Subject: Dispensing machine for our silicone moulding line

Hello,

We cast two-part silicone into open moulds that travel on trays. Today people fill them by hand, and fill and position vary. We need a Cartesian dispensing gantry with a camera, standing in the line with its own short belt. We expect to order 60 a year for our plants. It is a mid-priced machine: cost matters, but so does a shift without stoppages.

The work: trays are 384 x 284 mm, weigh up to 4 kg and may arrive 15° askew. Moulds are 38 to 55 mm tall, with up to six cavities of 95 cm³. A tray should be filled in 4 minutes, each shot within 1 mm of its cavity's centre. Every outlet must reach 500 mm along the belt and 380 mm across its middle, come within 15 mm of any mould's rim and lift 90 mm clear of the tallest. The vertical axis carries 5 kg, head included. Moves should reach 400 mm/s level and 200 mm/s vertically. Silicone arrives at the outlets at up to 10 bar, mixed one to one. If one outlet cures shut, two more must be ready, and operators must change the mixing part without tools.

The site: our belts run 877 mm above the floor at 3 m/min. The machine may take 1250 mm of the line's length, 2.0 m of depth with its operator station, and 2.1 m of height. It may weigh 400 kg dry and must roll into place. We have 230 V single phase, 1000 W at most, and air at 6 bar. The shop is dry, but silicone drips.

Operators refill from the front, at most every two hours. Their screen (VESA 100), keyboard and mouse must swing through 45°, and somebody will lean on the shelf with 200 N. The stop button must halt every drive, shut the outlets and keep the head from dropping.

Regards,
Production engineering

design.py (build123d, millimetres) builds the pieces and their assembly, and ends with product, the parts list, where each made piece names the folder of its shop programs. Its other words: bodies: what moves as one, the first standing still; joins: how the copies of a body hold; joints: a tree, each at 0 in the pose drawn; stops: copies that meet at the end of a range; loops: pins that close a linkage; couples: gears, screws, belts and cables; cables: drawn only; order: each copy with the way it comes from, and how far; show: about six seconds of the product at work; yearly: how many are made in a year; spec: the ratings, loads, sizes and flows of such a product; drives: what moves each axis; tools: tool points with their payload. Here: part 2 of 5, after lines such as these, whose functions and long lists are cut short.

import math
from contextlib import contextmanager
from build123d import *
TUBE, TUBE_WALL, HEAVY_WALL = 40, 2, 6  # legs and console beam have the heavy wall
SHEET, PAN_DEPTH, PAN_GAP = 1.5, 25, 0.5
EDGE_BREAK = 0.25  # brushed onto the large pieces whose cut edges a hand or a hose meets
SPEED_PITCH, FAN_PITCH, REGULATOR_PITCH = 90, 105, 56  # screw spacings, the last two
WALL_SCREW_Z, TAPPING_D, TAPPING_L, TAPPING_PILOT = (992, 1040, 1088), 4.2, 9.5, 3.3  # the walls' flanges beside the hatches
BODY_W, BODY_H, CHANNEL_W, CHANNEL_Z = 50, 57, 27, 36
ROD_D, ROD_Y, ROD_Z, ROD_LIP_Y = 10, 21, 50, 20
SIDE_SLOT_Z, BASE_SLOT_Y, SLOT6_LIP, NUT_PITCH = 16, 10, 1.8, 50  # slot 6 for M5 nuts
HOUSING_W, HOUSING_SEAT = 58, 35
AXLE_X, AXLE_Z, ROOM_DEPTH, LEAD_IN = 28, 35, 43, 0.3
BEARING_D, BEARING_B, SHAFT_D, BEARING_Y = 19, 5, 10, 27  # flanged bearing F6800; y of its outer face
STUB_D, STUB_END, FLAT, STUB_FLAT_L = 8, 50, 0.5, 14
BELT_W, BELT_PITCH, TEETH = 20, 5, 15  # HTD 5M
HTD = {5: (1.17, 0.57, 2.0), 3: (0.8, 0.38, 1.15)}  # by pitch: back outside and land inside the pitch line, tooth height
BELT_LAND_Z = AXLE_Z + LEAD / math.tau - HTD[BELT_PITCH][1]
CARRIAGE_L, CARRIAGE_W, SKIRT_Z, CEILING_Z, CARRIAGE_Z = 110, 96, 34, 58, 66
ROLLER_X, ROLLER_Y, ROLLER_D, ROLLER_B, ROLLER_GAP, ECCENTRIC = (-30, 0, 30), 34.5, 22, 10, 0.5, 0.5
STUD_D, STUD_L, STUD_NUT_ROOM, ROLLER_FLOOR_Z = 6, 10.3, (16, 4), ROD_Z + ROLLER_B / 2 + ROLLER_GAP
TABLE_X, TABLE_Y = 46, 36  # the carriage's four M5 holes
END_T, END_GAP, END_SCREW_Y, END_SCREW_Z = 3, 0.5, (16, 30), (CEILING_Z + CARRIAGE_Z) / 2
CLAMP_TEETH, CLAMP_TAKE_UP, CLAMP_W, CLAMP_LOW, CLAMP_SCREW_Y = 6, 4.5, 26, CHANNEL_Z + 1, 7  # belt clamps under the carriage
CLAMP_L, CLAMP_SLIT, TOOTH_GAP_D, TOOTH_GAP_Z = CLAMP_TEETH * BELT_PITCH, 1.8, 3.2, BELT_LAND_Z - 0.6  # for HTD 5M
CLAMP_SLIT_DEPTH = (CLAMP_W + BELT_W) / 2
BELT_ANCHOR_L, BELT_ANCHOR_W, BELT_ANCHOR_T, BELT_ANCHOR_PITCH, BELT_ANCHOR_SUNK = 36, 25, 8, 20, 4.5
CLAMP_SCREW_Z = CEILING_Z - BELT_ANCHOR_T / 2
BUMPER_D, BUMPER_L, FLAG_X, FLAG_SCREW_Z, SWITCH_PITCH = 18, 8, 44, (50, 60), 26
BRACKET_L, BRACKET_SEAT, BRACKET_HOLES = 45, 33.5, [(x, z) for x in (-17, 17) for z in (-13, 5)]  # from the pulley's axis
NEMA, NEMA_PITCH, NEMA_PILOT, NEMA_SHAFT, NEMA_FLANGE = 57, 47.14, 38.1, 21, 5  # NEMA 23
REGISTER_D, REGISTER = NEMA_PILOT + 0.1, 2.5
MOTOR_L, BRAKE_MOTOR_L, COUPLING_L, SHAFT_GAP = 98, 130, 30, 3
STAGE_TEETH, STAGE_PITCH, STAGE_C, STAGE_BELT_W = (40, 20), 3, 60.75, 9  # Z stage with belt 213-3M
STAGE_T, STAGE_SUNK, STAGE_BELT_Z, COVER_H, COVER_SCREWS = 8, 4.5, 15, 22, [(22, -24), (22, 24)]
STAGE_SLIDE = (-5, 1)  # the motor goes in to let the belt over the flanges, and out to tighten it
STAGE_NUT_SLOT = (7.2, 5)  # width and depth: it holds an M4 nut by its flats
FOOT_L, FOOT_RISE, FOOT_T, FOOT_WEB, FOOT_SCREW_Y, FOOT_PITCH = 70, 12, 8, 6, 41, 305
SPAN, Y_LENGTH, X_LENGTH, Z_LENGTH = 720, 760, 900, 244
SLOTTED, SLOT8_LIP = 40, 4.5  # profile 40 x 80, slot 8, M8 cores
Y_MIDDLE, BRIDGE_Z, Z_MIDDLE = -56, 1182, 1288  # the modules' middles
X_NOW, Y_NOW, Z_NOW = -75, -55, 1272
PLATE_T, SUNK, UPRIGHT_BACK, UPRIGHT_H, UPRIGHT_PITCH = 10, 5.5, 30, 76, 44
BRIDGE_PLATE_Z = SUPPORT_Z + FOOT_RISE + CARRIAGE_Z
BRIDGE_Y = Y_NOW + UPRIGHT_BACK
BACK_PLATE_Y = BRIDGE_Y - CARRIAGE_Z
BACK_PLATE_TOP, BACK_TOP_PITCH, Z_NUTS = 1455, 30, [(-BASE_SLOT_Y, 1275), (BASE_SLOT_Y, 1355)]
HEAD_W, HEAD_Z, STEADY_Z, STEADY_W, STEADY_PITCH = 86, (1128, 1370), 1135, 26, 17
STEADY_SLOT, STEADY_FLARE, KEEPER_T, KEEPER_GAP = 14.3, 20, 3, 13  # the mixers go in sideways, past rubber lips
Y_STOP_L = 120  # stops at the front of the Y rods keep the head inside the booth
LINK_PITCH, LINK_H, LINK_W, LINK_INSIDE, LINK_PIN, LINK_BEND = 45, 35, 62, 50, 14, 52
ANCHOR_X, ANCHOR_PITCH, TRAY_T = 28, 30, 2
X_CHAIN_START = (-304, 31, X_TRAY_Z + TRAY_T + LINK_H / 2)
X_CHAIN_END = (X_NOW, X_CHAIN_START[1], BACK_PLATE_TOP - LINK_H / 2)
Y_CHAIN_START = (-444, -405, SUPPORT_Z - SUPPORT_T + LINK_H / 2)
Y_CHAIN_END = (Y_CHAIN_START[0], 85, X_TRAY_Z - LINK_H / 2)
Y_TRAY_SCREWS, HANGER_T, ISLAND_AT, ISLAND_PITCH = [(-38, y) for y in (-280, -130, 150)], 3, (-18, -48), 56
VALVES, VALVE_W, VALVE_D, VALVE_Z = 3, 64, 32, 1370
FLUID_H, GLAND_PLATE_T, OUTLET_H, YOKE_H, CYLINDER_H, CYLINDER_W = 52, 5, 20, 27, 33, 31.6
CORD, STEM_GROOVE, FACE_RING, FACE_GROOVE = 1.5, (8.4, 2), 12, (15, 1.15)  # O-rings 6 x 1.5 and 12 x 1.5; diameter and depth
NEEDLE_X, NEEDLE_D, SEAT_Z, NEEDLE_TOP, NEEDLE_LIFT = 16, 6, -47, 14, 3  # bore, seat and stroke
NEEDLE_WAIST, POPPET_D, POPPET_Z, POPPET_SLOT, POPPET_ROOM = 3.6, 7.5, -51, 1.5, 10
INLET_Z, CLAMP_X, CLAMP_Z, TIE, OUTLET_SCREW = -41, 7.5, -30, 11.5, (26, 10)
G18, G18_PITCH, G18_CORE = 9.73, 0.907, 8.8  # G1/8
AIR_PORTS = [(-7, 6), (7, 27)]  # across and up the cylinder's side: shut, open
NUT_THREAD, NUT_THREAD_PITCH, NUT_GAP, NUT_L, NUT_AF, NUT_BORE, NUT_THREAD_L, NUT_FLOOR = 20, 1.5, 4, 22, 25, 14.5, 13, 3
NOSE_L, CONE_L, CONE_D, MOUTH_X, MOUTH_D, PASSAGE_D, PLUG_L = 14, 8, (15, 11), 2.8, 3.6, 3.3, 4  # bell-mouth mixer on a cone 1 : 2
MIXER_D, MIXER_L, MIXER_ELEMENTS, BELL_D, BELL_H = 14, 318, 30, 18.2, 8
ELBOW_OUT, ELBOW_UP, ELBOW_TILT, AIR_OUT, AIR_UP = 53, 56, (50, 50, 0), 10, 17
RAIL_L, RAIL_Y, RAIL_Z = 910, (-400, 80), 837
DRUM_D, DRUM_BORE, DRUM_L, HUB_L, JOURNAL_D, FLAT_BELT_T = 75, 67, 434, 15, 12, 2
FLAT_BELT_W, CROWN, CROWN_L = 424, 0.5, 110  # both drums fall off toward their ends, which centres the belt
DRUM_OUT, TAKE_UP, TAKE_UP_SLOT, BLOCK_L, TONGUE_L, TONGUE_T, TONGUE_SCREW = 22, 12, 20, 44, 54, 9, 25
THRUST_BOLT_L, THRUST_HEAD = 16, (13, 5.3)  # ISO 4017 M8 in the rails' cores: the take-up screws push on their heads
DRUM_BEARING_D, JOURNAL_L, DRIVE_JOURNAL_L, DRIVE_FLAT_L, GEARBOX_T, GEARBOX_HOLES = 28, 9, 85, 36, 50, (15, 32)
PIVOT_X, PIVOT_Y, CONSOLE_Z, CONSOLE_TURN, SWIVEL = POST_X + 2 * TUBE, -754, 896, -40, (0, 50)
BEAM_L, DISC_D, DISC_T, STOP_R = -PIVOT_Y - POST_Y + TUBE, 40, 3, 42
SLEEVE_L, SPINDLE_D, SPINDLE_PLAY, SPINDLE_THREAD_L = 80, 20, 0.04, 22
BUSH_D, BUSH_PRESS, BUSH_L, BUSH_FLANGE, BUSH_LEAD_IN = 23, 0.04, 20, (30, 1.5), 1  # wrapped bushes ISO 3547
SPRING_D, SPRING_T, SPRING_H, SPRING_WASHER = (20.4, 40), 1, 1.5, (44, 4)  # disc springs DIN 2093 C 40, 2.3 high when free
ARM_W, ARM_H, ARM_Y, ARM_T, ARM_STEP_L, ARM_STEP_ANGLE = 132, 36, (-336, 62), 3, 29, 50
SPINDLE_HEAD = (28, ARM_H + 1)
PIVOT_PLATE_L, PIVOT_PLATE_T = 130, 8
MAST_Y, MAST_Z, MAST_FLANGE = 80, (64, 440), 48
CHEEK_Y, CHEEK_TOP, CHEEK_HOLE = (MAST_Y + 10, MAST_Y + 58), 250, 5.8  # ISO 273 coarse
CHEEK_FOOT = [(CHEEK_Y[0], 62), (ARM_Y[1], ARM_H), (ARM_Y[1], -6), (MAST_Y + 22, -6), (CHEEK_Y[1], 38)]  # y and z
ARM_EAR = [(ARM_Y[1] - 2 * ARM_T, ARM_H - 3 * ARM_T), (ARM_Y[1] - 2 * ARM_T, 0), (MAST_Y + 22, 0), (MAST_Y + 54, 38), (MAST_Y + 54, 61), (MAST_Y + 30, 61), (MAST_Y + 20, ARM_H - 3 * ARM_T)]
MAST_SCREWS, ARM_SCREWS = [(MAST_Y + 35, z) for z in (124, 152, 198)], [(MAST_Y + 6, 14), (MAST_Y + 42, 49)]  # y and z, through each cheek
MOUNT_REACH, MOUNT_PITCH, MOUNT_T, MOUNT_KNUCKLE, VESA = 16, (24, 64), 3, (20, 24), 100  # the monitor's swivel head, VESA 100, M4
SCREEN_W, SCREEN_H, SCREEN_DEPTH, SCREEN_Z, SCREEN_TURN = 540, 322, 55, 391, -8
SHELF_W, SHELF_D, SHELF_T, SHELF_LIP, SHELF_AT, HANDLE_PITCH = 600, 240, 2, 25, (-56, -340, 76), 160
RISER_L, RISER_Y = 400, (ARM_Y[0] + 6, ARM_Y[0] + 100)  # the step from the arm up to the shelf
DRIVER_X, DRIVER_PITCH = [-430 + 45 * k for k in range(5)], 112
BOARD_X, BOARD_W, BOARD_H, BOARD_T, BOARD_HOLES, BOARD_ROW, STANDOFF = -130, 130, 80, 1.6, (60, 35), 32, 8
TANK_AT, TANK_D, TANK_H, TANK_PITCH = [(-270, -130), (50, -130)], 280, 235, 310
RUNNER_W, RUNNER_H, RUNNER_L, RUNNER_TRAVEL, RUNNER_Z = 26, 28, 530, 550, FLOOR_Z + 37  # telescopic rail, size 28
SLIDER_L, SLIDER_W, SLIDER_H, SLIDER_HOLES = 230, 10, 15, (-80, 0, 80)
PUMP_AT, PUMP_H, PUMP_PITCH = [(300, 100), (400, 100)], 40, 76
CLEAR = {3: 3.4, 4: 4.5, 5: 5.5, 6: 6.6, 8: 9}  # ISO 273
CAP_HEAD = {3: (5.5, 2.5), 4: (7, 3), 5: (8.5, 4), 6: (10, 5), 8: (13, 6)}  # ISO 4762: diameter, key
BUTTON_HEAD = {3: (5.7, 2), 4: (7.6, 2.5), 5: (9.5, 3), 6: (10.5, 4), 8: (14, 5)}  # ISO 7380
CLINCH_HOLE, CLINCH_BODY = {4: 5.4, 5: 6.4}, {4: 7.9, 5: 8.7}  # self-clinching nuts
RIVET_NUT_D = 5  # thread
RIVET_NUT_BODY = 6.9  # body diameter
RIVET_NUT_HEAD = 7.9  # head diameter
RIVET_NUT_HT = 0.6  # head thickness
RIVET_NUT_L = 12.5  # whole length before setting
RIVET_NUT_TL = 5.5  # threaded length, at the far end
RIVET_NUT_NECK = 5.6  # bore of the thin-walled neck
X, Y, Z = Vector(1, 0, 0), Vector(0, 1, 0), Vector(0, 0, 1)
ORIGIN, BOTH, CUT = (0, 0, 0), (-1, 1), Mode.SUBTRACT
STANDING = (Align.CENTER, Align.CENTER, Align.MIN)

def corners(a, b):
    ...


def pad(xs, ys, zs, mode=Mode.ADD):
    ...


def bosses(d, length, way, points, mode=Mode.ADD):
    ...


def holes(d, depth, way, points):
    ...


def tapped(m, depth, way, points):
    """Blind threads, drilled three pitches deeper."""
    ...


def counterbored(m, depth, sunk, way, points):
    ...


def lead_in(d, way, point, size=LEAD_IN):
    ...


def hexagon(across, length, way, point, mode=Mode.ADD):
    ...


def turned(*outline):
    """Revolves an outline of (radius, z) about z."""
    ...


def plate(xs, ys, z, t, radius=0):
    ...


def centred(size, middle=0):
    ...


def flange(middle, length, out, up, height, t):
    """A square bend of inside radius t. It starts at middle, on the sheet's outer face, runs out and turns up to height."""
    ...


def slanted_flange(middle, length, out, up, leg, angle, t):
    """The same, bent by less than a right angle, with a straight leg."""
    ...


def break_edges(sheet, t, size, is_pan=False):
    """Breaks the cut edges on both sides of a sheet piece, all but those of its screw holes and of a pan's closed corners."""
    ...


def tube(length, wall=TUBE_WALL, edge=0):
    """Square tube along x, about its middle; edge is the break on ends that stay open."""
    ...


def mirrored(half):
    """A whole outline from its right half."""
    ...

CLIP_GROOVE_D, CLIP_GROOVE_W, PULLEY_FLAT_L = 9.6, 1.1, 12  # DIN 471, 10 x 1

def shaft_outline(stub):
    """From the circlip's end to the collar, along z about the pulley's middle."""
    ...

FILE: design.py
def pulley_shaft(stub):
    outline, r = shaft_outline(stub), SHAFT_D / 2
    with BuildPart() as part:
        turned((0, outline[0][1]), *outline, (0, outline[-1][1]))
        with BuildSketch(Plane.XY.offset(BEARING_Y)):
            Circle(SHAFT_D)
            Circle(CLIP_GROOVE_D / 2, mode=CUT)
        extrude(amount=CLIP_GROOVE_W, mode=CUT)
        pad((r - FLAT, r), centred(SHAFT_D), centred(PULLEY_FLAT_L), CUT)
        if stub:
            pad((STUB_D / 2 - FLAT, r), centred(SHAFT_D), (STUB_END - STUB_FLAT_L, STUB_END), CUT)
    return part.part


def make_idler_shaft():
    return pulley_shaft(False)


def make_drive_shaft():
    return pulley_shaft(True)


MOTOR_FACE = HOUSING_W / 2 + BRACKET_L
CROSS_SHAFT_X = (-SPAN / 2 + MOTOR_FACE + MOTOR_L + NEMA_SHAFT + SHAFT_GAP, SPAN / 2 - STUB_END - SHAFT_GAP)
CROSS_SHAFT_L, CROSS_SHAFT_D = CROSS_SHAFT_X[1] - CROSS_SHAFT_X[0], 12
CROSS_SHAFT_END = [(STUB_D / 2 - 0.5, 0), (STUB_D / 2, -0.5), (STUB_D / 2, -COUPLING_L), (CROSS_SHAFT_D / 2, -COUPLING_L - 2)]


def make_cross_shaft():
    with BuildPart() as part:  # both couplings slide right back onto it, and it lifts out
        turned((0, 0), *CROSS_SHAFT_END, *[(r, -CROSS_SHAFT_L - z) for r, z in reversed(CROSS_SHAFT_END)], (0, -CROSS_SHAFT_L))
    return part.part


STUDS = [(x, s * ROLLER_Y) for x in ROLLER_X for s in BOTH]


def make_carriage():
    with BuildPart() as part:
        plate(centred(CARRIAGE_L), centred(CARRIAGE_W), SKIRT_Z, CARRIAGE_Z - SKIRT_Z)
        pad(centred(CARRIAGE_L), centred(BODY_W + 5), (SKIRT_Z, CEILING_Z), CUT)
        with BuildSketch(Plane.XY.offset(SKIRT_Z)):  # the rollers' pockets
            with Locations(*[(x, 0) for x in ROLLER_X]):
                SlotCenterToCenter(2 * ROLLER_Y, ROLLER_D + 2, rotation=90)
        extrude(amount=ROLLER_FLOOR_Z - SKIRT_Z, mode=CUT)
        holes(STUD_D, CARRIAGE_Z - ROLLER_FLOOR_Z, -Z, [(x, y, CARRIAGE_Z) for x, y in STUDS])  # H7
        holes(*STUD_NUT_ROOM, -Z, [(x, y, CARRIAGE_Z) for x, y in STUDS])
        counterbored(4, CARRIAGE_Z - CEILING_Z, BELT_ANCHOR_SUNK, -Z, [(x, 0, CARRIAGE_Z) for x in centred(BELT_ANCHOR_PITCH)])
        tapped(5, 13, -Z, [(x, y, CARRIAGE_Z) for x, y in corners(TABLE_X, TABLE_Y)])
        for s, side in corners(1, 1):
            tapped(4, 8.5, -s * X, [(s * CARRIAGE_L / 2, side * y, END_SCREW_Z) for y in END_SCREW_Y])
        for s in BOTH:
            tapped(3, 5.5, -s * Y, [(FLAG_X, s * CARRIAGE_W / 2, z) for z in FLAG_SCREW_Z])
    return part.part


def make_end_plate():
    """Closes the carriage's end round the rods, and meets the bumpers; its x and y are the module's y and z."""
    with BuildPart() as part:
        plate(centred(CARRIAGE_W), (SKIRT_Z, CARRIAGE_Z), 0, END_T, 1)
        with BuildSketch():
            Polygon(*mirrored([(BODY_W / 2 - END_GAP, SKIRT_Z), (BODY_W / 2 - END_GAP, ROD_Z), (ROD_Y, ROD_Z), (ROD_Y, CEILING_Z)]), align=None)
            with Locations(*[(y, ROD_Z) for y in centred(2 * ROD_Y)]):
                Circle(ROD_D / 2 + END_GAP)
        extrude(amount=END_T, mode=CUT)
        holes(CLEAR[4], END_T, Z, [(s * y, END_SCREW_Z, 0) for s in BOTH for y in END_SCREW_Y])
    return part.part


TOOTH_GAPS = [(BELT_PITCH * (k - (CLAMP_TEETH - 1) / 2), -CLAMP_W / 2, TOOTH_GAP_Z) for k in range(CLAMP_TEETH)]


def make_belt_clamp():
    """The belt's end slides sideways into its toothed slit, which the body's channel then closes; two screws draw it toward the anchor."""
    with BuildPart() as part:
        pad(centred(CLAMP_L), centred(CLAMP_W), (CLAMP_LOW, CEILING_Z))
        holes(TOOTH_GAP_D, CLAMP_SLIT_DEPTH, Y, TOOTH_GAPS)
        pad(centred(CLAMP_L), (-CLAMP_W / 2, BELT_W / 2), (BELT_LAND_Z, BELT_LAND_Z + CLAMP_SLIT), CUT)
        holes(CLEAR[4], CLAMP_L, X, [(-CLAMP_L / 2, y, CLAMP_SCREW_Z) for y in centred(2 * CLAMP_SCREW_Y)])
    return part.part


def make_belt_anchor():
    with BuildPart() as part:  # the pull of both belt ends meets in it
        Box(BELT_ANCHOR_L, BELT_ANCHOR_W, BELT_ANCHOR_T)
        holes(4, BELT_ANCHOR_T, Z, [(x, 0, -BELT_ANCHOR_T / 2) for x in centred(BELT_ANCHOR_PITCH)])
        for s in BOTH:
            tapped(4, 11.5, -s * X, [(s * BELT_ANCHOR_L / 2, y, 0) for y in centred(2 * CLAMP_SCREW_Y)])
    return part.part


def make_bumper(length=BUMPER_L):
    with BuildPart() as part:
        with BuildSketch():
            Circle(BUMPER_D / 2)
            Circle(ROD_D / 2, mode=CUT)
            Polygon((0, 0), (6.5, -10), (10, -10), (10, 10), (0, 10), align=None, mode=Mode.INTERSECT)
        extrude(amount=length)
    return part.part


def make_travel_stop():
    return make_bumper(Y_STOP_L)


def make_flag():
    with BuildPart() as part:
        plate(centred(12), (20, CARRIAGE_Z - 1), 0, SHEET, 2)
        holes(CLEAR[3], SHEET, Z, [(0, z, 0) for z in FLAG_SCREW_Z])
    return part.part


def foot_section():
    side, top = BODY_W / 2, SIDE_SLOT_Z + 7
    with BuildSketch() as section:
        Polygon((side - 7, -FOOT_RISE), (FOOT_SCREW_Y + 7, -FOOT_RISE), (FOOT_SCREW_Y + 7, FOOT_T - FOOT_RISE), (side + FOOT_WEB, FOOT_T - FOOT_RISE),
                (side + FOOT_WEB, top), (side, top), (side, 0), (side - 7, 0), align=None)
        fillet(section.vertices().filter_by(lambda v: v.X > side + 1), 1.5)
    return section.sketch


def make_module_foot():
    with BuildPart() as part:
        extrude(Plane.YZ * foot_section(), FOOT_L / 2, both=True)
        holes(CLEAR[5], FOOT_WEB, Y, [(x, BODY_W / 2, SIDE_SLOT_Z) for x in centred(NUT_PITCH)])
        holes(CLEAR[5], FOOT_T, Z, [(x, FOOT_SCREW_Y, -FOOT_RISE) for x in centred(NUT_PITCH)])
    return part.part


def make_motor_bracket():
    with BuildPart() as part:
        plate(centred(NEMA), centred(NEMA), 0, BRACKET_L, 3)
        holes(24, BRACKET_L, Z, [ORIGIN])
        holes(REGISTER_D, REGISTER, -Z, [(0, 0, BRACKET_L)])
        counterbored(4, BRACKET_L, BRACKET_L - BRACKET_SEAT, -Z, [(x, y, BRACKET_L) for x, y in BRACKET_HOLES])
        tapped(5, 13, -Z, [(x, y, BRACKET_L) for x, y in corners(NEMA_PITCH / 2, NEMA_PITCH / 2)])
        holes(10, NEMA / 2, -Y, [(0, NEMA / 2, z) for z in centred(20, BRACKET_L / 2)])  # a key reaches the coupling's screws
    return part.part


def stage_outline():
    with BuildSketch() as outline:
        with Locations((-NEMA / 2, 0)):
            RectangleRounded(STAGE_C + NEMA + 3, NEMA + 1, 5, align=(Align.MIN, Align.CENTER))
    return outline.sketch


def make_stage_plate():
    middle, slide = STAGE_C + sum(STAGE_SLIDE) / 2, STAGE_SLIDE[1] - STAGE_SLIDE[0]
    with BuildPart() as part:
        extrude(stage_outline(), STAGE_T)
        holes(22, STAGE_T, Z, [ORIGIN])
        with BuildSketch():
            with Locations((middle, 0)):
                SlotCenterToCenter(slide, REGISTER_D)
        extrude(amount=STAGE_T, mode=CUT)
        for width, depth in ((CLEAR[4], STAGE_T), STAGE_NUT_SLOT):
            with BuildSketch(Plane.XY.offset(STAGE_T)):
                with Locations(*[(middle + x, y) for x, y in corners(NEMA_PITCH / 2, NEMA_PITCH / 2)]):
                    SlotCenterToCenter(slide, width)
            extrude(amount=-depth, mode=CUT)
        counterbored(4, STAGE_T, STAGE_SUNK, -Z, [(x, y, STAGE_T) for x, y in BRACKET_HOLES])
        holes(4, STAGE_T, Z, [(x, y, 0) for x, y in COVER_SCREWS])
    return part.part


def make_stage_cover():
    with BuildPart() as part:
        extrude(stage_outline(), COVER_H)
        fillet(part.edges().group_by(Axis.Z)[-1], 2)
        with BuildSketch():
            offset(stage_outline(), -2.5, mode=Mode.ADD)
            with Locations(*COVER_SCREWS):
                Circle(4.5, mode=CUT)
        extrude(amount=COVER_H - 2.5, mode=CUT)
        counterbored(4, COVER_H, 4, -Z, [(x, y, COVER_H) for x, y in COVER_SCREWS])
    return part.part


# ---------------------------------------------------------------- Plates between the axes; z = 0 lies on the carriage

def make_bridge_plate():
    with BuildPart() as part:
        plate(centred(CARRIAGE_W), centred(CARRIAGE_L), 0, PLATE_T, 2)
        counterbored(5, PLATE_T, SUNK, -Z, [(x, y, PLATE_T) for x, y in corners(TABLE_Y, TABLE_X)])
        counterbored(5, PLATE_T, SUNK, Z, [(x, UPRIGHT_BACK + PLATE_T / 2, 0) for x in centred(UPRIGHT_PITCH)])
    return part.part


def make_upright():
    with BuildPart() as part:
        plate(centred(CARRIAGE_W), (0, UPRIGHT_H), 0, PLATE_T)
        holes(CLEAR[5], PLATE_T, Z, [(x, BRIDGE_Z - BRIDGE_PLATE_Z - PLATE_T + y, 0) for x, y in corners(NUT_PITCH / 2, BASE_SLOT_Y)])
        tapped(5, 13, Y, [(x, 0, PLATE_T / 2) for x in centred(UPRIGHT_PITCH)])
        tapped(5, 10, -Y, [(x, UPRIGHT_H, PLATE_T / 2) for x in centred(2 * TABLE_Y)])
    return part.part


def make_back_plate():
    with BuildPart() as part:
        with BuildSketch() as outline:
            RectangleRounded(CARRIAGE_L, CARRIAGE_W, 2)
            Rectangle(HOUSING_W, BACK_PLATE_TOP - BRIDGE_Z, align=(Align.CENTER, Align.MIN))
            fillet(outline.vertices().filter_by(lambda v: abs(v.X) < HOUSING_W / 2 + 1 and abs(v.Y - CARRIAGE_W / 2) < 1), 8)
        extrude(amount=PLATE_T)
        counterbored(5, PLATE_T, SUNK, -Z, [(x, y, PLATE_T) for x, y in corners(TABLE_X, TABLE_Y)])
        holes(CLEAR[5], PLATE_T, Z, [(x, y - BRIDGE_Z, 0) for x, middle in Z_NUTS for y in centred(NUT_PITCH, middle)])
        tapped(5, 10, -Y, [(x, BACK_PLATE_TOP - BRIDGE_Z, PLATE_T / 2) for x in centred(BACK_TOP_PITCH)])
    return part.part


def make_head_plate():
    with BuildPart() as part:
        plate(centred(HEAD_W), [z - Z_NOW for z in HEAD_Z], 0, PLATE_T, 4)
        counterbored(5, PLATE_T, SUNK, -Z, [(x, y, PLATE_T) for x, y in corners(TABLE_Y, TABLE_X)])
        holes(5, PLATE_T, Z, [(x, VALVE_Z + CLAMP_Z - Z_NOW, 0) for x in centred(2 * CLAMP_X)])
        holes(CLEAR[4], PLATE_T, Z, [(x, STEADY_Z - Z_NOW, 0) for x in centred(STEADY_PITCH)])
    return part.part


def mixer_comb(inset, gap):
    """Three seats, each open toward +x through a gap with a flared mouth."""
    side, throat = STEADY_W / 2, MIXER_D / 2 - 1
    flare = gap / 2 + (side - throat) * math.tan(math.radians(STEADY_FLARE))
    with BuildSketch() as comb:
        with Locations((0, -inset)):
            RectangleRounded(STEADY_W - 2 * inset, VALVES * VALVE_D + 2 - 2 * inset, 1, align=(Align.CENTER, Align.MAX))
        with Locations(*[(0, -(k + 0.5) * VALVE_D) for k in range(VALVES)]):
            Circle(STEADY_SLOT / 2, mode=CUT)
            Polygon((0, -gap / 2), (throat, -gap / 2), (side, -flare), (side, flare), (throat, gap / 2), (0, gap / 2), align=None, mode=CUT)
    return comb.sketch


def make_steady_bar():
    with BuildPart() as part:
        extrude(mixer_comb(0, STEADY_SLOT), PLATE_T / 2, both=True)
        tapped(4, 7.5, -Y, [(x, 0, 0) for x in centred(STEADY_PITCH)])
    return part.part


def make_keeper():
    with BuildPart() as part:  # a mixer passes its lips with about 15 N
        extrude(mixer_comb(1, KEEPER_GAP), KEEPER_T)
    return part.part


# Trays and hanger are drawn at their places in plan.
Y_START_SCREWS = [(x, Y_CHAIN_START[1] - ANCHOR_X) for x in centred(ANCHOR_PITCH, Y_CHAIN_START[0])]
Y_END_SCREWS = [(x, Y_CHAIN_END[1] - ANCHOR_X) for x in centred(ANCHOR_PITCH, Y_CHAIN_END[0])]
X_START_SCREWS = [(X_CHAIN_START[0] - ANCHOR_X, y) for y in centred(ANCHOR_PITCH, X_CHAIN_START[1])]
X_END_SCREWS = [(X_CHAIN_END[0] - ANCHOR_X, y) for y in centred(ANCHOR_PITCH, X_CHAIN_END[1])]
X_TRAY_SCREWS = [(a + b, BRIDGE_Y + PLATE_T / 2) for a, b in corners(SPAN / 2, TABLE_Y)]
HANGER_SCREWS = [(x, BACK_PLATE_Y - PLATE_T / 2) for x in centred(BACK_TOP_PITCH, X_NOW)]
ISLAND_SCREWS = [(X_NOW + ISLAND_AT[0], y) for y in centred(ISLAND_PITCH, ISLAND_AT[1])]


def make_y_chain_tray():
    outer, inner = Y_CHAIN_START[0] - LINK_W / 2 - 2, -SPAN / 2 - SLOTTED - 2
    ys = (Y_CHAIN_START[1] - 42, 450)
    with BuildPart() as part:
        plate((outer, inner), ys, 0, TRAY_T)
        plate((inner, inner + 18), (-310, 180), 0, TRAY_T)
        flange((outer, sum(ys) / 2, 0), ys[1] - ys[0], -X, Z, 20, TRAY_T)
        holes(CLEAR[5], TRAY_T, Z, [(x - SPAN / 2, y, 0) for x, y in Y_TRAY_SCREWS])
        holes(CLINCH_HOLE[4], TRAY_T, Z, [(x, y, 0) for x, y in Y_START_SCREWS])
    return part.part


def make_x_chain_tray():
    xs, back = (Y_CHAIN_START[0] - LINK_W / 2 - 2, 430), X_CHAIN_START[1] + LINK_W / 2 + 4
    with BuildPart() as part:
        plate(xs, (BRIDGE_Y + 0.5, back), 0, TRAY_T)
        flange((sum(xs) / 2, back, 0), xs[1] - xs[0], Y, Z, 20, TRAY_T)
        pad((xs[0], -SPAN / 2 - CARRIAGE_W / 2), (BRIDGE_Y, Y_CHAIN_END[1] - 40), (0, TRAY_T), CUT)  # the cables rise here
        holes(CLEAR[5], TRAY_T, Z, [(x, y, 0) for x, y in X_TRAY_SCREWS])
        holes(CLINCH_HOLE[4], TRAY_T, Z, [(x, y, 0) for x, y in X_START_SCREWS + Y_END_SCREWS])
    return part.part


def make_chain_hanger():
    with BuildPart() as part:
        plate((X_NOW - 45, X_NOW + HOUSING_W / 2), (BACK_PLATE_Y - PLATE_T, X_CHAIN_END[1] + LINK_W / 2), 0, HANGER_T, 3)
        holes(CLEAR[5], HANGER_T, Z, [(x, y, 0) for x, y in HANGER_SCREWS])
        holes(CLEAR[4], HANGER_T, Z, [(x, y, 0) for x, y in ISLAND_SCREWS])
        holes(CLINCH_HOLE[4], HANGER_T, Z, [(x, y, 0) for x, y in X_END_SCREWS])
    return part.part


# ---------------------------------------------------------------- Valve

TIE_SCREWS = [(s * (NEEDLE_X + k * TIE), s * k * TIE) for s, k in corners(1, 1)]


def at_needles(z):
    return [(x, 0, z) for x in centred(2 * NEEDLE_X)]


def make_fluid_body():
    with BuildPart() as part:
        plate(centred(VALVE_W), centred(VALVE_D), -FLUID_H, FLUID_H - GLAND_PLATE_T, 1)
        holes(*STEM_GROOVE, -Z, at_needles(-GLAND_PLATE_T))
        holes(NEEDLE_D, FLUID_H, -Z, at_needles(0))
        holes(POPPET_ROOM, FLUID_H + SEAT_Z, Z, at_needles(-FLUID_H))  # the bore's lower edge is the seat
        for s in BOTH:
            for d, depth in ((G18, 7), (G18_CORE, 9.5), (4.5, VALVE_W / 2 - NEEDLE_X)):
                holes(d, depth, -s * X, [(s * VALVE_W / 2, 0, INLET_Z)])
        counterbored(5, VALVE_D, SUNK, Y, [(x, -VALVE_D / 2, CLAMP_Z) for x in centred(2 * CLAMP_X)])
        tapped(4, 12, -Z, [(x, y, -GLAND_PLATE_T) for x, y in TIE_SCREWS])
        tapped(4, 11, Z, [(x, y, -FLUID_H) for x, y in corners(*OUTLET_SCREW)])
    return part.part


def make_gland_plate():
    """Holds down the needles' seals, and carries a second pair that wipes them."""
    with BuildPart() as part:
        plate(centred(VALVE_W), centred(VALVE_D), -GLAND_PLATE_T, GLAND_PLATE_T, 1)
        holes(*STEM_GROOVE, -Z, at_needles(0))
        holes(NEEDLE_D + 0.1, GLAND_PLATE_T, -Z, at_needles(0))
        holes(CLEAR[4], GLAND_PLATE_T, -Z, [(x, y, 0) for x, y in TIE_SCREWS])
    return part.part


def make_yoke():
    with BuildPart() as part:
        plate(centred(VALVE_W), centred(VALVE_D), 0, YOKE_H, 1)
        with BuildSketch(Plane.XZ):
            with Locations(*[(x, YOKE_H / 2) for x in centred(2 * NEEDLE_X)]):
                RectangleRounded(14, 20, 3.2)
        extrude(amount=VALVE_D / 2, both=True, mode=CUT)
        for s in BOTH:
            with BuildSketch(Plane.YZ.offset(s * NEEDLE_X)):
                with Locations((0, YOKE_H / 2)):
                    RectangleRounded(14, 19, 3.2)
            extrude(amount=s * NEEDLE_X, mode=CUT)
        holes(NEEDLE_D + 0.2, YOKE_H, Z, at_needles(0))
        holes(10, YOKE_H / 2, -Z, at_needles(YOKE_H))
        holes(CLEAR[4], YOKE_H, Z, [(x, y, 0) for x, y in TIE_SCREWS])
        for s in BOTH:
            holes(2.5, VALVE_W / 2 - NEEDLE_X - TIE, -s * X, [(s * VALVE_W / 2, s * TIE, YOKE_H / 2)])  # weep holes
    return part.part


NOSE_OUTLINE = [(CONE_D[1] / 2, -NOSE_L - CONE_L), (CONE_D[0] / 2, -NOSE_L), (NUT_THREAD / 2 - 1, -NOSE_L), (NUT_THREAD / 2, 1 - NOSE_L), (NUT_THREAD / 2, 0)]


def make_outlet_block():
    """Two drilled passages keep the components apart down to the tip of the nose, which seals in the mixer's bell."""
    level = OUTLET_H / 2
    with BuildPart() as part:
        turned((0, NOSE_OUTLINE[0][1]), *NOSE_OUTLINE, (0, 0))
        relief(*NOSE_RELIEF, -NOSE_RELIEF[1])
        plate(centred(VALVE_W), centred(VALVE_D), 0, OUTLET_H, 1)
        holes(*FACE_GROOVE, -Z, at_needles(OUTLET_H))
        holes(POPPET_ROOM, level + 2, -Z, at_needles(OUTLET_H))
        for s in BOTH:
            tapped(5, PLUG_L + 1.5, -s * X, [(s * VALVE_W / 2, 0, level)])
            holes(PASSAGE_D, VALVE_W / 2 - MOUTH_X, -s * X, [(s * VALVE_W / 2, 0, level)])
        holes(MOUTH_D, level + 2 + NOSE_L + CONE_L, -Z, [(x, 0, level + 2) for x in centred(2 * MOUTH_X)])
        counterbored(4, OUTLET_H, 4.5, Z, [(x, y, 0) for x, y in corners(*OUTLET_SCREW)])
    return part.part


STEM_R = NEEDLE_D / 2 - 0.02
NEEDLE_FOOT = [(POPPET_D / 2, POPPET_Z), *[(d / 2, SEAT_Z + (NEEDLE_D - d) / 2) for d in (POPPET_D, NEEDLE_WAIST)], (NEEDLE_WAIST / 2, INLET_Z + 4), (STEM_R, INLET_Z + 6)]
NEEDLE_SHANK = [(STEM_R, NEEDLE_TOP - 1), (STEM_R - 0.4, NEEDLE_TOP), (2, NEEDLE_TOP), (2, NEEDLE_TOP + 7.5), (1.5, NEEDLE_TOP + 8)]
NEEDLE_RELIEF, NOSE_RELIEF = (3, 1.5), (17.8, 3)  # diameter and width of the threads' run-outs


def relief(d, width, z):
    with BuildSketch(Plane.XY.offset(z)) as ring:
        Circle(d / 2 + 1.5)
        Circle(d / 2, mode=CUT)
    extrude(ring.sketch, width, mode=CUT)


def make_needle():
    """It is pushed down to open. Drawn up, its cone shuts the seat from below, and the stem that leaves sucks 84 mm3 back from the tip."""
    with BuildPart() as part:  # a driver in its slot screws it into the cylinder's rod
        turned((0, POPPET_Z), *NEEDLE_FOOT, *NEEDLE_SHANK, (0, NEEDLE_SHANK[-1][1]))
        relief(*NEEDLE_RELIEF, NEEDLE_TOP)
        pad(centred(POPPET_SLOT), centred(POPPET_ROOM), (POPPET_Z, POPPET_Z + POPPET_SLOT), CUT)
    return part.part


def make_mixer_nut():
    with BuildPart() as part:  # a union nut, tightened with the fingers: the bell seals on the cone
        hexagon(NUT_AF, NUT_L, -Z, ORIGIN)
        holes(NUT_THREAD, NUT_THREAD_L, -Z, [ORIGIN])
        holes(NUT_THREAD - NUT_THREAD_PITCH, NUT_L - NUT_FLOOR, -Z, [ORIGIN])
        holes(NUT_BORE, NUT_L, -Z, [ORIGIN])
    return part.part


# ---------------------------------------------------------------- Console

def make_console_beam():
    with BuildPart() as part:  # lies along the post's outer face, the sleeve beside its front end
        tube(BEAM_L, HEAVY_WALL)
        holes(6, HEAVY_WALL, -Z, [((BEAM_L - TUBE) / 2, TUBE - STOP_R, TUBE / 2)])
    return part.part


def make_pivot_sleeve():
    with BuildPart() as part:  # two bushes in it take the console's tilt
        Box(TUBE, TUBE, SLEEVE_L, align=STANDING)
        holes(BUSH_D, SLEEVE_L, Z, [ORIGIN])  # H7
        for z, way in ((0, Z), (SLEEVE_L, -Z)):
            lead_in(BUSH_D, way, (0, 0, z), BUSH_LEAD_IN)
    return part.part


SPRINGS_Z = -PIVOT_PLATE_T - DISC_T - SLEEVE_L - BUSH_FLANGE[1] - SPRING_WASHER[1]
SHOULDER_Z, SPINDLE_R, SPINDLE_RELIEF = SPRINGS_Z - 2 * SPRING_H, (SPINDLE_D - SPINDLE_PLAY) / 2, (9.4, 3)
SPINDLE_OUTLINE = [(5, SHOULDER_Z - SPINDLE_THREAD_L), (6, SHOULDER_Z - SPINDLE_THREAD_L + 1), (6, SHOULDER_Z), (SPINDLE_R - 0.5, SHOULDER_Z), (SPINDLE_R, SHOULDER_Z + 0.5),
                   (SPINDLE_R, 0), (SPINDLE_HEAD[0] / 2, 0), (SPINDLE_HEAD[0] / 2, SPINDLE_HEAD[1])]


def make_spindle():
    with BuildPart() as part:  # its nut goes home on the shoulder, which sets the springs to 1 kN
        turned((0, SPINDLE_OUTLINE[0][1]), *SPINDLE_OUTLINE, (0, SPINDLE_HEAD[1]))
        relief(*SPINDLE_RELIEF, SHOULDER_Z - SPINDLE_RELIEF[1])
    return part.part


def make_friction_disc():
    with BuildPart() as part:
        bosses(DISC_D, DISC_T, Z, [ORIGIN])
        holes(SPINDLE_D + 0.5, DISC_T, Z, [ORIGIN])
    return part.part


def make_pivot_plate():
    with BuildPart() as part:  # closes the arm from below; the stop screw's head runs in its slot
        plate(centred(ARM_W + 8), centred(PIVOT_PLATE_L, -10), -PIVOT_PLATE_T, PIVOT_PLATE_T, 4)
        holes(SPINDLE_D + 0.2, PIVOT_PLATE_T, -Z, [ORIGIN])
        with BuildSketch():
            SlotArc(Edge.make_circle(STOP_R, start_angle=180 - CONSOLE_TURN - SWIVEL[1], end_angle=180 - CONSOLE_TURN - SWIVEL[0]), CAP_HEAD[6][0] + 0.4)
        extrude(amount=-PIVOT_PLATE_T, mode=CUT)
    return part.part


def make_console_arm(edge=EDGE_BREAK):
    """A channel, open below. Its top steps up to the mast, and its sides run on as two ears between the cheeks."""
    web, ys = ARM_W - 4 * ARM_T, (ARM_Y[0], ARM_EAR[0][0])
    with BuildPart() as part:
        plate(centred(web), ys, ARM_H - ARM_T, ARM_T)
        plate(centred(web - ARM_T), (ys[1], ARM_Y[1]), ARM_H - ARM_T, ARM_T)
        slanted_flange((0, ARM_Y[1], ARM_H - ARM_T), web - ARM_T, Y, Z, ARM_STEP_L, ARM_STEP_ANGLE, ARM_T)
        for s in BOTH:
            flange((s * web / 2, sum(ys) / 2, ARM_H), ys[1] - ys[0], s * X, -Z, ARM_H, ARM_T)
            with BuildSketch(Plane.YZ.offset(s * ARM_W / 2)) as ear:
                Polygon(*ARM_EAR, align=None)
                fillet(ear.vertices().filter_by(lambda v: v.X > MAST_Y), 6)
            extrude(amount=-s * ARM_T)
            holes(CLINCH_HOLE[5], ARM_T, -s * X, [(s * ARM_W / 2, y, z) for y, z in ARM_SCREWS])
        holes(SPINDLE_HEAD[0] + 0.5, ARM_T, -Z, [(0, 0, ARM_H)])
        break_edges(part.part, ARM_T, edge)
    return part.part


MOUNT_SCREWS = corners(MOUNT_PITCH[0] / 2, MOUNT_PITCH[1] / 2)

def make_mast(edge=EDGE_BREAK):
    web = ARM_W - 4 * ARM_T
    with BuildPart() as part:  # a channel, open at the back
        pad(centred(web), (0, ARM_T), MAST_Z)
        for s in BOTH:
            flange((s * web / 2, 0, sum(MAST_Z) / 2), MAST_Z[1] - MAST_Z[0], s * X, Y, MAST_FLANGE, ARM_T)
            holes(CLINCH_HOLE[5], ARM_T, -s * X, [(s * ARM_W / 2, y - MAST_Y, z) for y, z in MAST_SCREWS])
        holes(CLEAR[5], ARM_T, Y, [(x, 0, SCREEN_Z + z) for x, z in MOUNT_SCREWS])
        break_edges(part.part, ARM_T, edge)
    return part.part


def make_mast_cheek():
    with BuildPart() as part:  # ties mast and arm together; its x and y are the console's y and z
        with BuildSketch() as outline:
            Polygon((CHEEK_Y[0], CHEEK_TOP), *CHEEK_FOOT, (CHEEK_Y[1], CHEEK_TOP), align=None)
            fillet(outline.vertices(), 12)
        extrude(amount=ARM_T / 2, both=True)
        holes(CHEEK_HOLE, ARM_T, Z, [(y, z, -ARM_T / 2) for y, z in MAST_SCREWS + ARM_SCREWS])
    return part.part


def make_shelf_riser(edge=EDGE_BREAK):
    flat = RISER_Y[1] - RISER_Y[0] - 4 * SHELF_T
    with BuildPart() as part:  # with the shelf on it, it is a closed box
        plate(centred(RISER_L), centred(flat), 0, SHELF_T)
        for s in BOTH:
            flange((0, s * flat / 2, 0), RISER_L, s * Y, Z, SHELF_AT[2] - ARM_H, SHELF_T)
        break_edges(part.part, SHELF_T, edge)
    return part.part


def make_shelf(edge=EDGE_BREAK):
    flat = SHELF_D / 2 - 2 * SHELF_T
    with BuildPart() as part:
        plate(centred(SHELF_W), centred(2 * flat), 0, SHELF_T)
        flange((0, -flat, SHELF_T), SHELF_W, -Y, -Z, SHELF_LIP, SHELF_T)
        flange((0, flat, 0), SHELF_W, Y, Z, 18, SHELF_T)
        holes(CLEAR[5], SHELF_T, Y, [(x, -SHELF_D / 2, -SHELF_LIP / 2) for x in centred(HANDLE_PITCH)])
        break_edges(part.part, SHELF_T, edge)
    return part.part


def make_interface_board():
    with BuildPart() as part:
        plate(centred(BOARD_W), centred(BOARD_H), 0, BOARD_T)
        holes(3.2, BOARD_T, Z, [(x, y, 0) for x, y in corners(*BOARD_HOLES)])
    return part.part


# ---------------------------------------------------------------- Bought parts: fasteners and bearings

def make_screw(kind, m, length):
    with BuildPart() as part:
        bosses(m, length, -Z, [ORIGIN])
        if kind == "Cap":
            bosses(CAP_HEAD[m][0], m, Z, [ORIGIN])
            hexagon(CAP_HEAD[m][1], 0.55 * m, -Z, (0, 0, m), CUT)
        elif kind == "Button":
            r = BUTTON_HEAD[m][0] / 2
            turned((0, 0), (r, 0), (r, 0.08 * m), (0.8 * r, 0.33 * m), (0.42 * r, 0.55 * m), (0, 0.55 * m))
            hexagon(BUTTON_HEAD[m][1], 0.4 * m, -Z, (0, 0, 0.55 * m), CUT)
        else:
            hexagon(m / 2, 0.4 * m, -Z, ORIGIN, CUT)
    return part.part


def make_thrust_bolt():
    with BuildPart() as part:
        bosses(8, THRUST_BOLT_L, -Z, [ORIGIN])
        hexagon(*THRUST_HEAD, Z, ORIGIN)
    return part.part


def make_tapping_screw():
    with BuildPart() as part:
        bosses(8, 3, Z, [ORIGIN])
        fillet(part.edges().group_by(Axis.Z)[-1], 1.5)
        bosses(TAPPING_D, TAPPING_L, -Z, [ORIGIN])
        for a, b in ((4, 1), (1, 4)):
            pad(centred(a), centred(b), (1, 3), CUT)
    return part.part


def make_plug():
    with BuildPart() as part:
        bosses(5, PLUG_L, -Z, [ORIGIN])
        bosses(8, 2, Z, [ORIGIN])
        hexagon(2.5, 2, -Z, (0, 0, 2), CUT)
    return part.part


def make_nut(m, across, height, collar=0):
    with BuildPart() as part:
        hexagon(across, height, Z, ORIGIN)
        if collar:
            bosses(across - 1.1, collar, Z, [(0, 0, height)])
        holes(m, height + collar, Z, [ORIGIN])
    return part.part


def make_clinch_nut(m):
    with BuildPart() as part:
        bosses(CLINCH_BODY[m], 2, Z, [ORIGIN])
        bosses(CLINCH_HOLE[m], 0.9, -Z, [ORIGIN])
        holes(m, 2.9, -Z, [(0, 0, 2)])
    return part.part


def make_rivet_nut_nut():
    with BuildPart() as nut:
        Cylinder(RIVET_NUT_HEAD / 2, RIVET_NUT_HT, align=(Align.CENTER, Align.CENTER, Align.MIN))
        Cylinder(RIVET_NUT_BODY / 2, RIVET_NUT_L - RIVET_NUT_HT, align=(Align.CENTER, Align.CENTER, Align.MAX))
        chamfer(nut.faces().sort_by(Axis.Z)[0].edges(), 0.4)
        with Locations((0, 0, (RIVET_NUT_HT - RIVET_NUT_L) / 2 - 0.3)):
            with PolarLocations(RIVET_NUT_BODY / 2, 24):  # straight knurl
                Box(0.3, 0.06 * RIVET_NUT_BODY, RIVET_NUT_L - RIVET_NUT_HT - 0.6, mode=Mode.SUBTRACT)
        Cylinder(RIVET_NUT_D / 2, 3 * RIVET_NUT_L, mode=Mode.SUBTRACT)
        with Locations((0, 0, RIVET_NUT_HT - RIVET_NUT_L + RIVET_NUT_TL)):  # the neck that folds
            Cylinder(RIVET_NUT_NECK / 2, RIVET_NUT_L, align=(Align.CENTER, Align.CENTER, Align.MIN), mode=Mode.SUBTRACT)
    return nut.part


def make_ring(bore, outside, height):
    with BuildPart() as part:
        turned((bore / 2, 0), (outside / 2, 0), (outside / 2, height), (bore / 2, height))
    return part.part


def make_o_ring(bore):
    with BuildPart() as part:
        Torus((bore + CORD) / 2, CORD / 2)
    return part.part


def make_flanged_bush():
    with BuildPart() as part:
        bosses(BUSH_D + BUSH_PRESS, BUSH_L, Z, [ORIGIN])
        bosses(*BUSH_FLANGE, -Z, [ORIGIN])
        holes(SPINDLE_D, BUSH_L + BUSH_FLANGE[1], -Z, [(0, 0, BUSH_L)])
    return part.part


def make_disc_spring():
    inner, outer = (d / 2 for d in SPRING_D)
    with BuildPart() as part:  # as fitted
        turned((outer, 0), (outer, SPRING_T), (inner, SPRING_H), (inner, SPRING_H - SPRING_T))
    return part.part


SLOT6_NUT = [(4, -3.5), (5, -2.5), (5, 0), (2.95, 0), (2.95, 1.3)]
SLOT8_NUT = [(4.35, -6.4), (6.75, -4), (6.75, 0)]


def make_slot_nut(half_section, length, m, pitch=0):
    with BuildPart() as part:
        with BuildSketch(Plane.YZ):
            Polygon(*mirrored(half_section), align=None)
        extrude(amount=length / 2, both=True)
        holes(m, 10, -Z, [(x, 0, 2) for x in set(centred(pitch))])
    return part.part


def make_flanged_ring():
    with BuildPart() as part:  # F6800's outer ring, the flange at the top
        turned((6.5, 0), (BEARING_D / 2, 0), (BEARING_D / 2, BEARING_B - 1), (10.5, BEARING_B - 1), (10.5, BEARING_B), (8, BEARING_B), (8, BEARING_B - 0.3), (6.5, BEARING_B - 0.3))
    return part.part


def make_circlip():
    with BuildPart() as part:
        with BuildSketch():
            with Locations((-0.3, 0)):
                Circle(6.3)
            with Locations((6.2, 0)):
                RectangleRounded(3, 6, 1)
            Circle(CLIP_GROOVE_D / 2, mode=CUT)
            Rectangle(10, 1, align=(Align.MIN, Align.CENTER), mode=CUT)
        extrude(amount=1)
    return part.part


def make_guide_rod(length):
    with BuildPart() as part:
        bosses(ROD_D, length, X, [(-length / 2, 0, 0)])
        for s in BOTH:
            holes(5, 13, -s * X, [(s * length / 2, 0, 0)])
    return part.part


def make_roller(throw=0):
    """About its stud. With a throw, a key in the head turns it against the rod, and takes up the carriage's play."""
    shoulder = ROLLER_B / 2 + ROLLER_GAP
    with BuildPart() as part:
        with Locations((throw, 0, 0)):
            Cylinder(ROLLER_D / 2, ROLLER_B)
            Cylinder(STUD_D, 2 * shoulder)
            Torus(ROLLER_Y - ROD_Y, ROD_D / 2 + 0.03, mode=CUT)
        bosses(STUD_D, STUD_L, Z, [(0, 0, shoulder)])
        hexagon(4, 3, Z, (0, 0, -shoulder), CUT)
    return part.part


# ---------------------------------------------------------------- Bought parts: drives

def make_pulley(teeth, pitch, belt, bore, grub):
    """Flanged, without a hub; the set screw sits at +x, between the teeth."""
    _, land, tooth = HTD[pitch]
    r, half = teeth * pitch / math.tau - land, belt / 2 + 0.5
    with BuildPart() as part:
        with BuildSketch():
            Circle(r)
            with PolarLocations(r - tooth + 0.32 * pitch, teeth):
                Circle(0.32 * pitch, mode=CUT)
        extrude(amount=half, both=True)
        for s in BOTH:
            bosses(2 * r + 4, 1, s * Z, [(0, 0, s * half)])
        holes(bore, 2 * half + 2, Z, [(0, 0, -half - 1)])
        holes(grub, r + 1, X, [ORIGIN])
    return part.part


def make_belt(teeth, pitch, width, distance, toothed=BOTH):
    back, land, tooth = HTD[pitch]
    r1, r2 = (n * pitch / math.tau for n in teeth)
    lean = math.asin((r1 - r2) / distance)
    run = distance * math.cos(lean)

    def point(along, out, side):
        return (r1 + out) * math.sin(lean) + along * math.cos(lean), side * ((r1 + out) * math.cos(lean) - along * math.sin(lean))

    flanks = [((k + u) * pitch, -land - h) for k in range(3, int(run / pitch) - 1) for u, h in ((-0.33, 0), (-0.17, tooth), (0.17, tooth), (0.33, 0))]

    def loop(out, between=()):
        upper, lower = ([point(*p, s) for p in [(0, out), *(between if s in toothed else ()), (run, out)]] for s in (1, -1))
        return Wire([*Wire.make_polygon(lower, close=False).edges(), Edge.make_three_point_arc(lower[-1], (distance + r2 + out, 0), upper[-1]),
                     *Wire.make_polygon(upper[::-1], close=False).edges(), Edge.make_three_point_arc(upper[0], (-r1 - out, 0), lower[0])], sequenced=True)

    return Solid.extrude(Pos(0, 0, -width / 2) * Face(loop(back), [loop(-land, flanks)]), width * Z)


def make_module_belt(length):
    return make_belt((TEETH, TEETH), BELT_PITCH, BELT_W, length + 2 * AXLE_X, toothed=[-1])


def make_coupling():
    with BuildPart() as part:
        turned((STUB_D / 2, 0), (10, 0), (10, 11), (8.5, 11), (8.5, 19), (10, 19), (10, COUPLING_L), (STUB_D / 2, COUPLING_L))
    return part.part


def motor_stack(top, bottom):
    with BuildSketch(Plane.XY.offset(bottom)) as section:
        Rectangle(NEMA, NEMA)
        with GridLocations(NEMA_PITCH + 10, NEMA_PITCH + 10, 2, 2):
            RectangleRounded(20, 20, 5, mode=CUT)
    extrude(section.sketch, top - bottom)


def make_motor_caps(length):
    """Flange, rear bearing shield and encoder cover with its socket at -y; the flange's face lies on z = 0."""
    with BuildPart() as part:
        plate(centred(NEMA), centred(NEMA), -NEMA_FLANGE, NEMA_FLANGE, 4)
        bosses(NEMA_PILOT, 1.6, Z, [ORIGIN])
        holes(5.1, NEMA_FLANGE, -Z, [(x, y, 0) for x, y in corners(NEMA_PITCH / 2, NEMA_PITCH / 2)])
        motor_stack(22 - length, 8 - length)
        plate(centred(44), centred(44), -length, 8, 8)
        bosses(13, 8, -Y, [(0, -NEMA / 2, 15 - length)])
        holes(STUB_D + 0.2, length + 2, -Z, [(0, 0, 2)])
    return part.part


def make_motor_stator(length):
    with BuildPart() as part:
        motor_stack(-NEMA_FLANGE, 22 - length)
        holes(30.4, length, -Z, [ORIGIN])
    return part.part


def make_motor_rotor(length, rear_end=-2):
    with BuildPart() as part:
        bosses(STUB_D, NEMA_SHAFT + length + rear_end, -Z, [(0, 0, NEMA_SHAFT)])
        bosses(30, 60, -Z, [(0, 0, -10)])
        pad((STUB_D / 2 - FLAT, STUB_D), centred(STUB_D), (NEMA_SHAFT - 15, NEMA_SHAFT), CUT)
    return part.part


def make_home_switch():
    """Slotted switch on a foot; the origin lies under its beam, on the module's side."""
    gap = CARRIAGE_W / 2 + SHEET / 2 - BODY_W / 2
    with BuildPart() as part:
        pad((-20, 20), centred(12), (0, 4))
        pad(centred(8), (-5, 13), (0, gap + 4.5))
        pad(centred(8), (1, 13), centred(4, gap), CUT)
        pad(centred(8), (1, 13), (4, gap - 6), CUT)
        holes(CLEAR[5], 4, Z, [(x, 0, 0) for x in centred(SWITCH_PITCH)])
    return part.part


def cheeks(pivot, toward, inner, reach):
    """A link's two inner cheeks with their pins, or its two outer ones with their eyes."""
    y = LINK_INSIDE / 2 + (0 if inner else 3.1)
    for s in BOTH:
        with BuildSketch(Plane.XZ.offset(-s * y)) as cheek:
            with Locations((pivot, 0)):
                Circle(LINK_H / 2)
                with Locations((toward * reach / 2, 0)):
                    Rectangle(reach, LINK_H)
                if reach < LINK_H:
                    with Locations((toward * LINK_PITCH, 0)):
                        Circle(LINK_H / 2 + 0.5, mode=CUT)
        extrude(cheek.sketch, 2.9, s * Y)
        if inner:
            bosses(LINK_PIN, 5, s * Y, [(pivot, s * y, 0)])
        else:
            holes(LINK_PIN + 0.4, 3, s * Y, [(pivot, s * y, 0)])
        pad((pivot + toward * 19, pivot + toward * (26 if reach < LINK_H else reach)), (s * LINK_INSIDE / 2, s * LINK_W / 2), centred(LINK_H))


def make_chain_link():
    with BuildPart() as part:
        cheeks(0, 1, True, 30)
        cheeks(LINK_PITCH, -1, False, 30)
        for s in BOTH:
            pad(centred(20, LINK_PITCH / 2), centred(LINK_INSIDE), (s * (LINK_H / 2 - 4), s * LINK_H / 2))
    return part.part


def make_chain_anchor(toward):
    with BuildPart() as part:
        cheeks(0, toward, toward > 0, 38)
        pad((toward * 19, toward * 38), centred(LINK_INSIDE), (-LINK_H / 2, 3 - LINK_H / 2))
        holes(CLEAR[4], 3, Z, [(toward * ANCHOR_X, y, -LINK_H / 2) for y in centred(ANCHOR_PITCH)])
    return part.part


def make_chain_plugs():
    with BuildPart() as part:
        for s in BOTH:
            bosses(LINK_PIN, 1.2, s * Y, [(0, s * (LINK_INSIDE / 2 + 5), 0)])
    return part.part


def make_flat_belt():
    with BuildPart() as part:
        with BuildSketch(Plane.XZ):
            SlotCenterToCenter(RAIL_L + 2 * DRUM_OUT + TAKE_UP, DRUM_D + 2 * FLAT_BELT_T)
            SlotCenterToCenter(RAIL_L + 2 * DRUM_OUT + TAKE_UP, DRUM_D, mode=CUT)
        extrude(amount=FLAT_BELT_W / 2, both=True)
    return part.part


def make_gear_motor():
    with BuildPart() as part:  # worm gearbox on z = 0, its motor toward -y
        plate(centred(56), centred(80), 0, GEARBOX_T, 6)
        bosses(70, 112, -Y, [(0, -41, 36)])
        bosses(40, 2, -Y, [(0, -40, 28)])
        holes(20.2, GEARBOX_T, Z, [ORIGIN])
        holes(CLEAR[5], GEARBOX_T, Z, [(x, y, 0) for x, y in corners(*GEARBOX_HOLES)])
    return part.part


def make_gear_motor_sleeve():
    with BuildPart() as part:
        with BuildSketch(Plane.XY.offset(1)):
            Circle(10)
            Circle(JOURNAL_D / 2 + 0.02, mode=CUT)
            with Locations((JOURNAL_D / 2 + 0.02, 0)):
                Rectangle(2, 9)
        extrude(amount=GEARBOX_T - 2)
    return part.part


# ---------------------------------------------------------------- Bought parts: air and silicone

def make_cylinder():
    with BuildPart() as part:  # its ports face +x
        with BuildSketch():
            RectangleRounded(CYLINDER_W, CYLINDER_W, 2.5)
            with Locations(*corners(5, VALVE_D / 2)):
                Rectangle(2.5, 3, mode=CUT)
        extrude(amount=CYLINDER_H)
        holes(8.1, CYLINDER_H, Z, [ORIGIN])
        holes(20, 14.5, Z, [(0, 0, 9)])
        holes(CLEAR[4], CYLINDER_H, Z, [(s * TIE, s * TIE, 0) for s in BOTH])
        holes(5, 4.5, -X, [(CYLINDER_W / 2, y, z) for y, z in AIR_PORTS])
    return part.part


def make_cylinder_rod():
    """Rod, piston and the stroke nut with its lock nut, as set: the valve opens until the nut meets the cylinder."""
    low = NEEDLE_TOP - YOKE_H
    with BuildPart() as part:
        bosses(8, CYLINDER_H + 43 - low, Z, [(0, 0, low)])
        bosses(19.9, 9.5, Z, [(0, 0, 13)])
        bosses(16, 25, Z, [(0, 0, CYLINDER_H + NEEDLE_LIFT)])
        hexagon(13, 5, Z, (0, 0, CYLINDER_H + NEEDLE_LIFT + 25))
        holes(4, 10, Z, [(0, 0, low)])
    return part.part


def make_air_elbow():
    with BuildPart() as part:  # thread along -z, tube along +x
        bosses(5, 3.5, -Z, [ORIGIN])
        hexagon(9, 5, Z, ORIGIN)
        bosses(11.5, AIR_UP + 3, X, [(-6, 0, AIR_OUT)])
        bosses(9, 2, X, [(AIR_UP - 3, 0, AIR_OUT)])
        bosses(12, 1.5, X, [(AIR_UP - 1.5, 0, AIR_OUT)])
        holes(6, AIR_UP + 2, -X, [(AIR_UP, 0, AIR_OUT)])
        holes(2.5, AIR_OUT + 3.5, Z, [(0, 0, -3.5)])
    return part.part


def make_hose_elbow():
    """Check nipple, elbow, swivel nut and ferrule; thread along -z, hose along +x."""
    with BuildPart() as part:
        bosses(G18, 5.5, -Z, [ORIGIN])
        bosses(12, ELBOW_OUT, Z, [ORIGIN])
        hexagon(14, 8, Z, ORIGIN)
        hexagon(16, 20, Z, (0, 0, 14))
        pad(centred(15), centred(15), centred(15, ELBOW_OUT))
        bosses(13, 20, X, [(0, 0, ELBOW_OUT)])
        hexagon(17, 16, X, (16, 0, ELBOW_OUT))
        bosses(14.5, ELBOW_UP - 32, X, [(32, 0, ELBOW_OUT)])
        holes(5, ELBOW_OUT + 5.5, Z, [(0, 0, -5.5)])
        holes(6, ELBOW_UP + 3, -X, [(ELBOW_UP, 0, ELBOW_OUT)])
    return part.part


BELL_Z = BELL_H + NUT_FLOOR - NUT_L - NUT_GAP  # the bell's rim under the outlet block


def make_mixer():
    r, bore, seated = MIXER_D / 2, CONE_D[1] / 2, NOSE_L + CONE_L + BELL_Z
    mouth = bore + (CONE_D[0] / 2 - bore) * seated / CONE_L
    with BuildPart() as part:
        turned((mouth, 0), (BELL_D / 2, 0), (BELL_D / 2, -BELL_H), (r, -BELL_H), (r, 36 - MIXER_L), (2, -MIXER_L), (1.3, -MIXER_L), (bore, 36 - MIXER_L), (bore, -seated))
        with Locations(*[Location((0, 0, -seated - 4.5 - 9 * k), 90 * (k + 1)) for k in range(MIXER_ELEMENTS)]):
            Box(MIXER_D - 2, 1, 8)
    return part.part


PUMP_L, PUMP_OUTLETS = 80, (-20, 0, 20)


def make_pump():
    with BuildPart() as part:  # flange on z = 0, foot at -y, inlet on top, three outlets at the back
        plate(centred(60), (6 - PUMP_H, 30), -PUMP_L, PUMP_L, 3)
        pad(centred(PUMP_PITCH + 14), (-PUMP_H, 6 - PUMP_H), (-60, 0))
        holes(CLEAR[5], 6, Y, [(x, -PUMP_H, -30) for x in centred(PUMP_PITCH)])
        holes(4, 9, -Z, [(x, y, 0) for x, y in BRACKET_HOLES])
        holes(STUB_D + 0.2, 30, -Z, [ORIGIN])
        hexagon(19, 16, Y, (0, 30, -30))
        for x in PUMP_OUTLETS:
            hexagon(15, 18, -Z, (x, 0, -PUMP_L))
    return part.part


def make_pump_shaft():
    with BuildPart() as part:
        bosses(STUB_D, NEMA_SHAFT + 29, -Z, [(0, 0, NEMA_SHAFT)])
    return part.part


def make_tank():
    r = TANK_D / 2
    with BuildPart() as part:  # clamped lid with a filler cap and a port block for dip tube and air
        turned((0, 0), (r, 0), (r, TANK_H - 22), (r + 8, TANK_H - 20), (r + 8, TANK_H - 10), (r - 20, TANK_H - 6), (50, TANK_H), (0, TANK_H))
        holes(TANK_D - 3, TANK_H - 14, Z, [(0, 0, 2)])
        pad(centred(60), centred(40), (TANK_H, TANK_H + 30))
        bosses(56, 26, Z, [(0, 52 - r, TANK_H - 8)])
        for s in BOTH:
            pad(centred(30), (s * (r - 1), s * (TANK_PITCH / 2 + 10)), (0, 4))
        holes(CLEAR[5], 4, Z, [(0, y, 0) for y in centred(TANK_PITCH)])
    return part.part


def make_runner_beam():
    with BuildPart() as part:
        Box(RUNNER_W - 2, RUNNER_L, RUNNER_H)
        for s in BOTH:
            pad((s * (RUNNER_W / 2 - SLIDER_W - 0.05), s * RUNNER_W), centred(SLIDER_L + RUNNER_TRAVEL / 2), centred(SLIDER_H + 0.1), CUT)
    return part.part


def make_runner_slider():
    with BuildPart() as part:
        pad((RUNNER_W / 2 - SLIDER_W, RUNNER_W / 2), centred(SLIDER_L), centred(SLIDER_H))
        holes(5, SLIDER_W, -X, [(RUNNER_W / 2, y, 0) for y in SLIDER_HOLES])
    return part.part


def make_valve_island():
    with BuildPart() as part:  # hangs under z = 0, its ports facing -x
        pad(centred(50), centred(72), (-14, 0))
        for k in range(VALVES):
            pad(centred(48), centred(20, 22 * (k - 1)), (-40, -14))
        holes(4, 8, -Z, [(0, y, 0) for y in centred(ISLAND_PITCH)])
    return part.part


def make_regulator():
    with BuildPart() as part:
        pad(centred(REGULATOR_PITCH + 14), centred(30), (0, 8))
        pad(centred(42), centred(40), (8, 50))
        bosses(30, 45, Y, [(0, 20, 29)])
        bosses(36, 75, -Y, [(0, -20, 29)])
        bosses(38, 18, Z, [(0, 0, 50)])
        hexagon(14, 7, -X, (-21, 0, 29))
        bosses(11.8, 30, -X, [(-21, 0, 29)])  # plug for the shop's air
        holes(7, 20, X, [(-51, 0, 29)])
        holes(4, 8, Z, [(x, 0, 0) for x in centred(REGULATOR_PITCH)])
    return part.part


def make_reservoir():
    with BuildPart() as part:  # its check valve faces the regulator, its outlet looks down
        for x in centred(REGULATOR_PITCH):
            pad(centred(14, x), centred(24), (0, 24))
        bosses(40, 100, X, [(-50, 0, 39)])
        bosses(14, 20, -X, [(-50, 0, 39)])
        bosses(12, 30, -Y, [(-30, 0, 39)])
        holes(37, 96, X, [(-48, 0, 39)])
        holes(4, 8, Z, [(x, 0, 0) for x in centred(REGULATOR_PITCH)])
    return part.part


# ---------------------------------------------------------------- Bought parts: electrics, seated on z = 0

def make_driver():
    with BuildPart() as part:
        pad(centred(34), centred(DRIVER_PITCH + 10), (0, 3))
        pad(centred(34), centred(100), (3, 70))
        for y in (-28, 0, 28):
            pad(centred(12), centred(24, y), (70, 78))
        holes(CLEAR[4], 3, Z, [(0, y, 0) for y in centred(DRIVER_PITCH)])
    return part.part
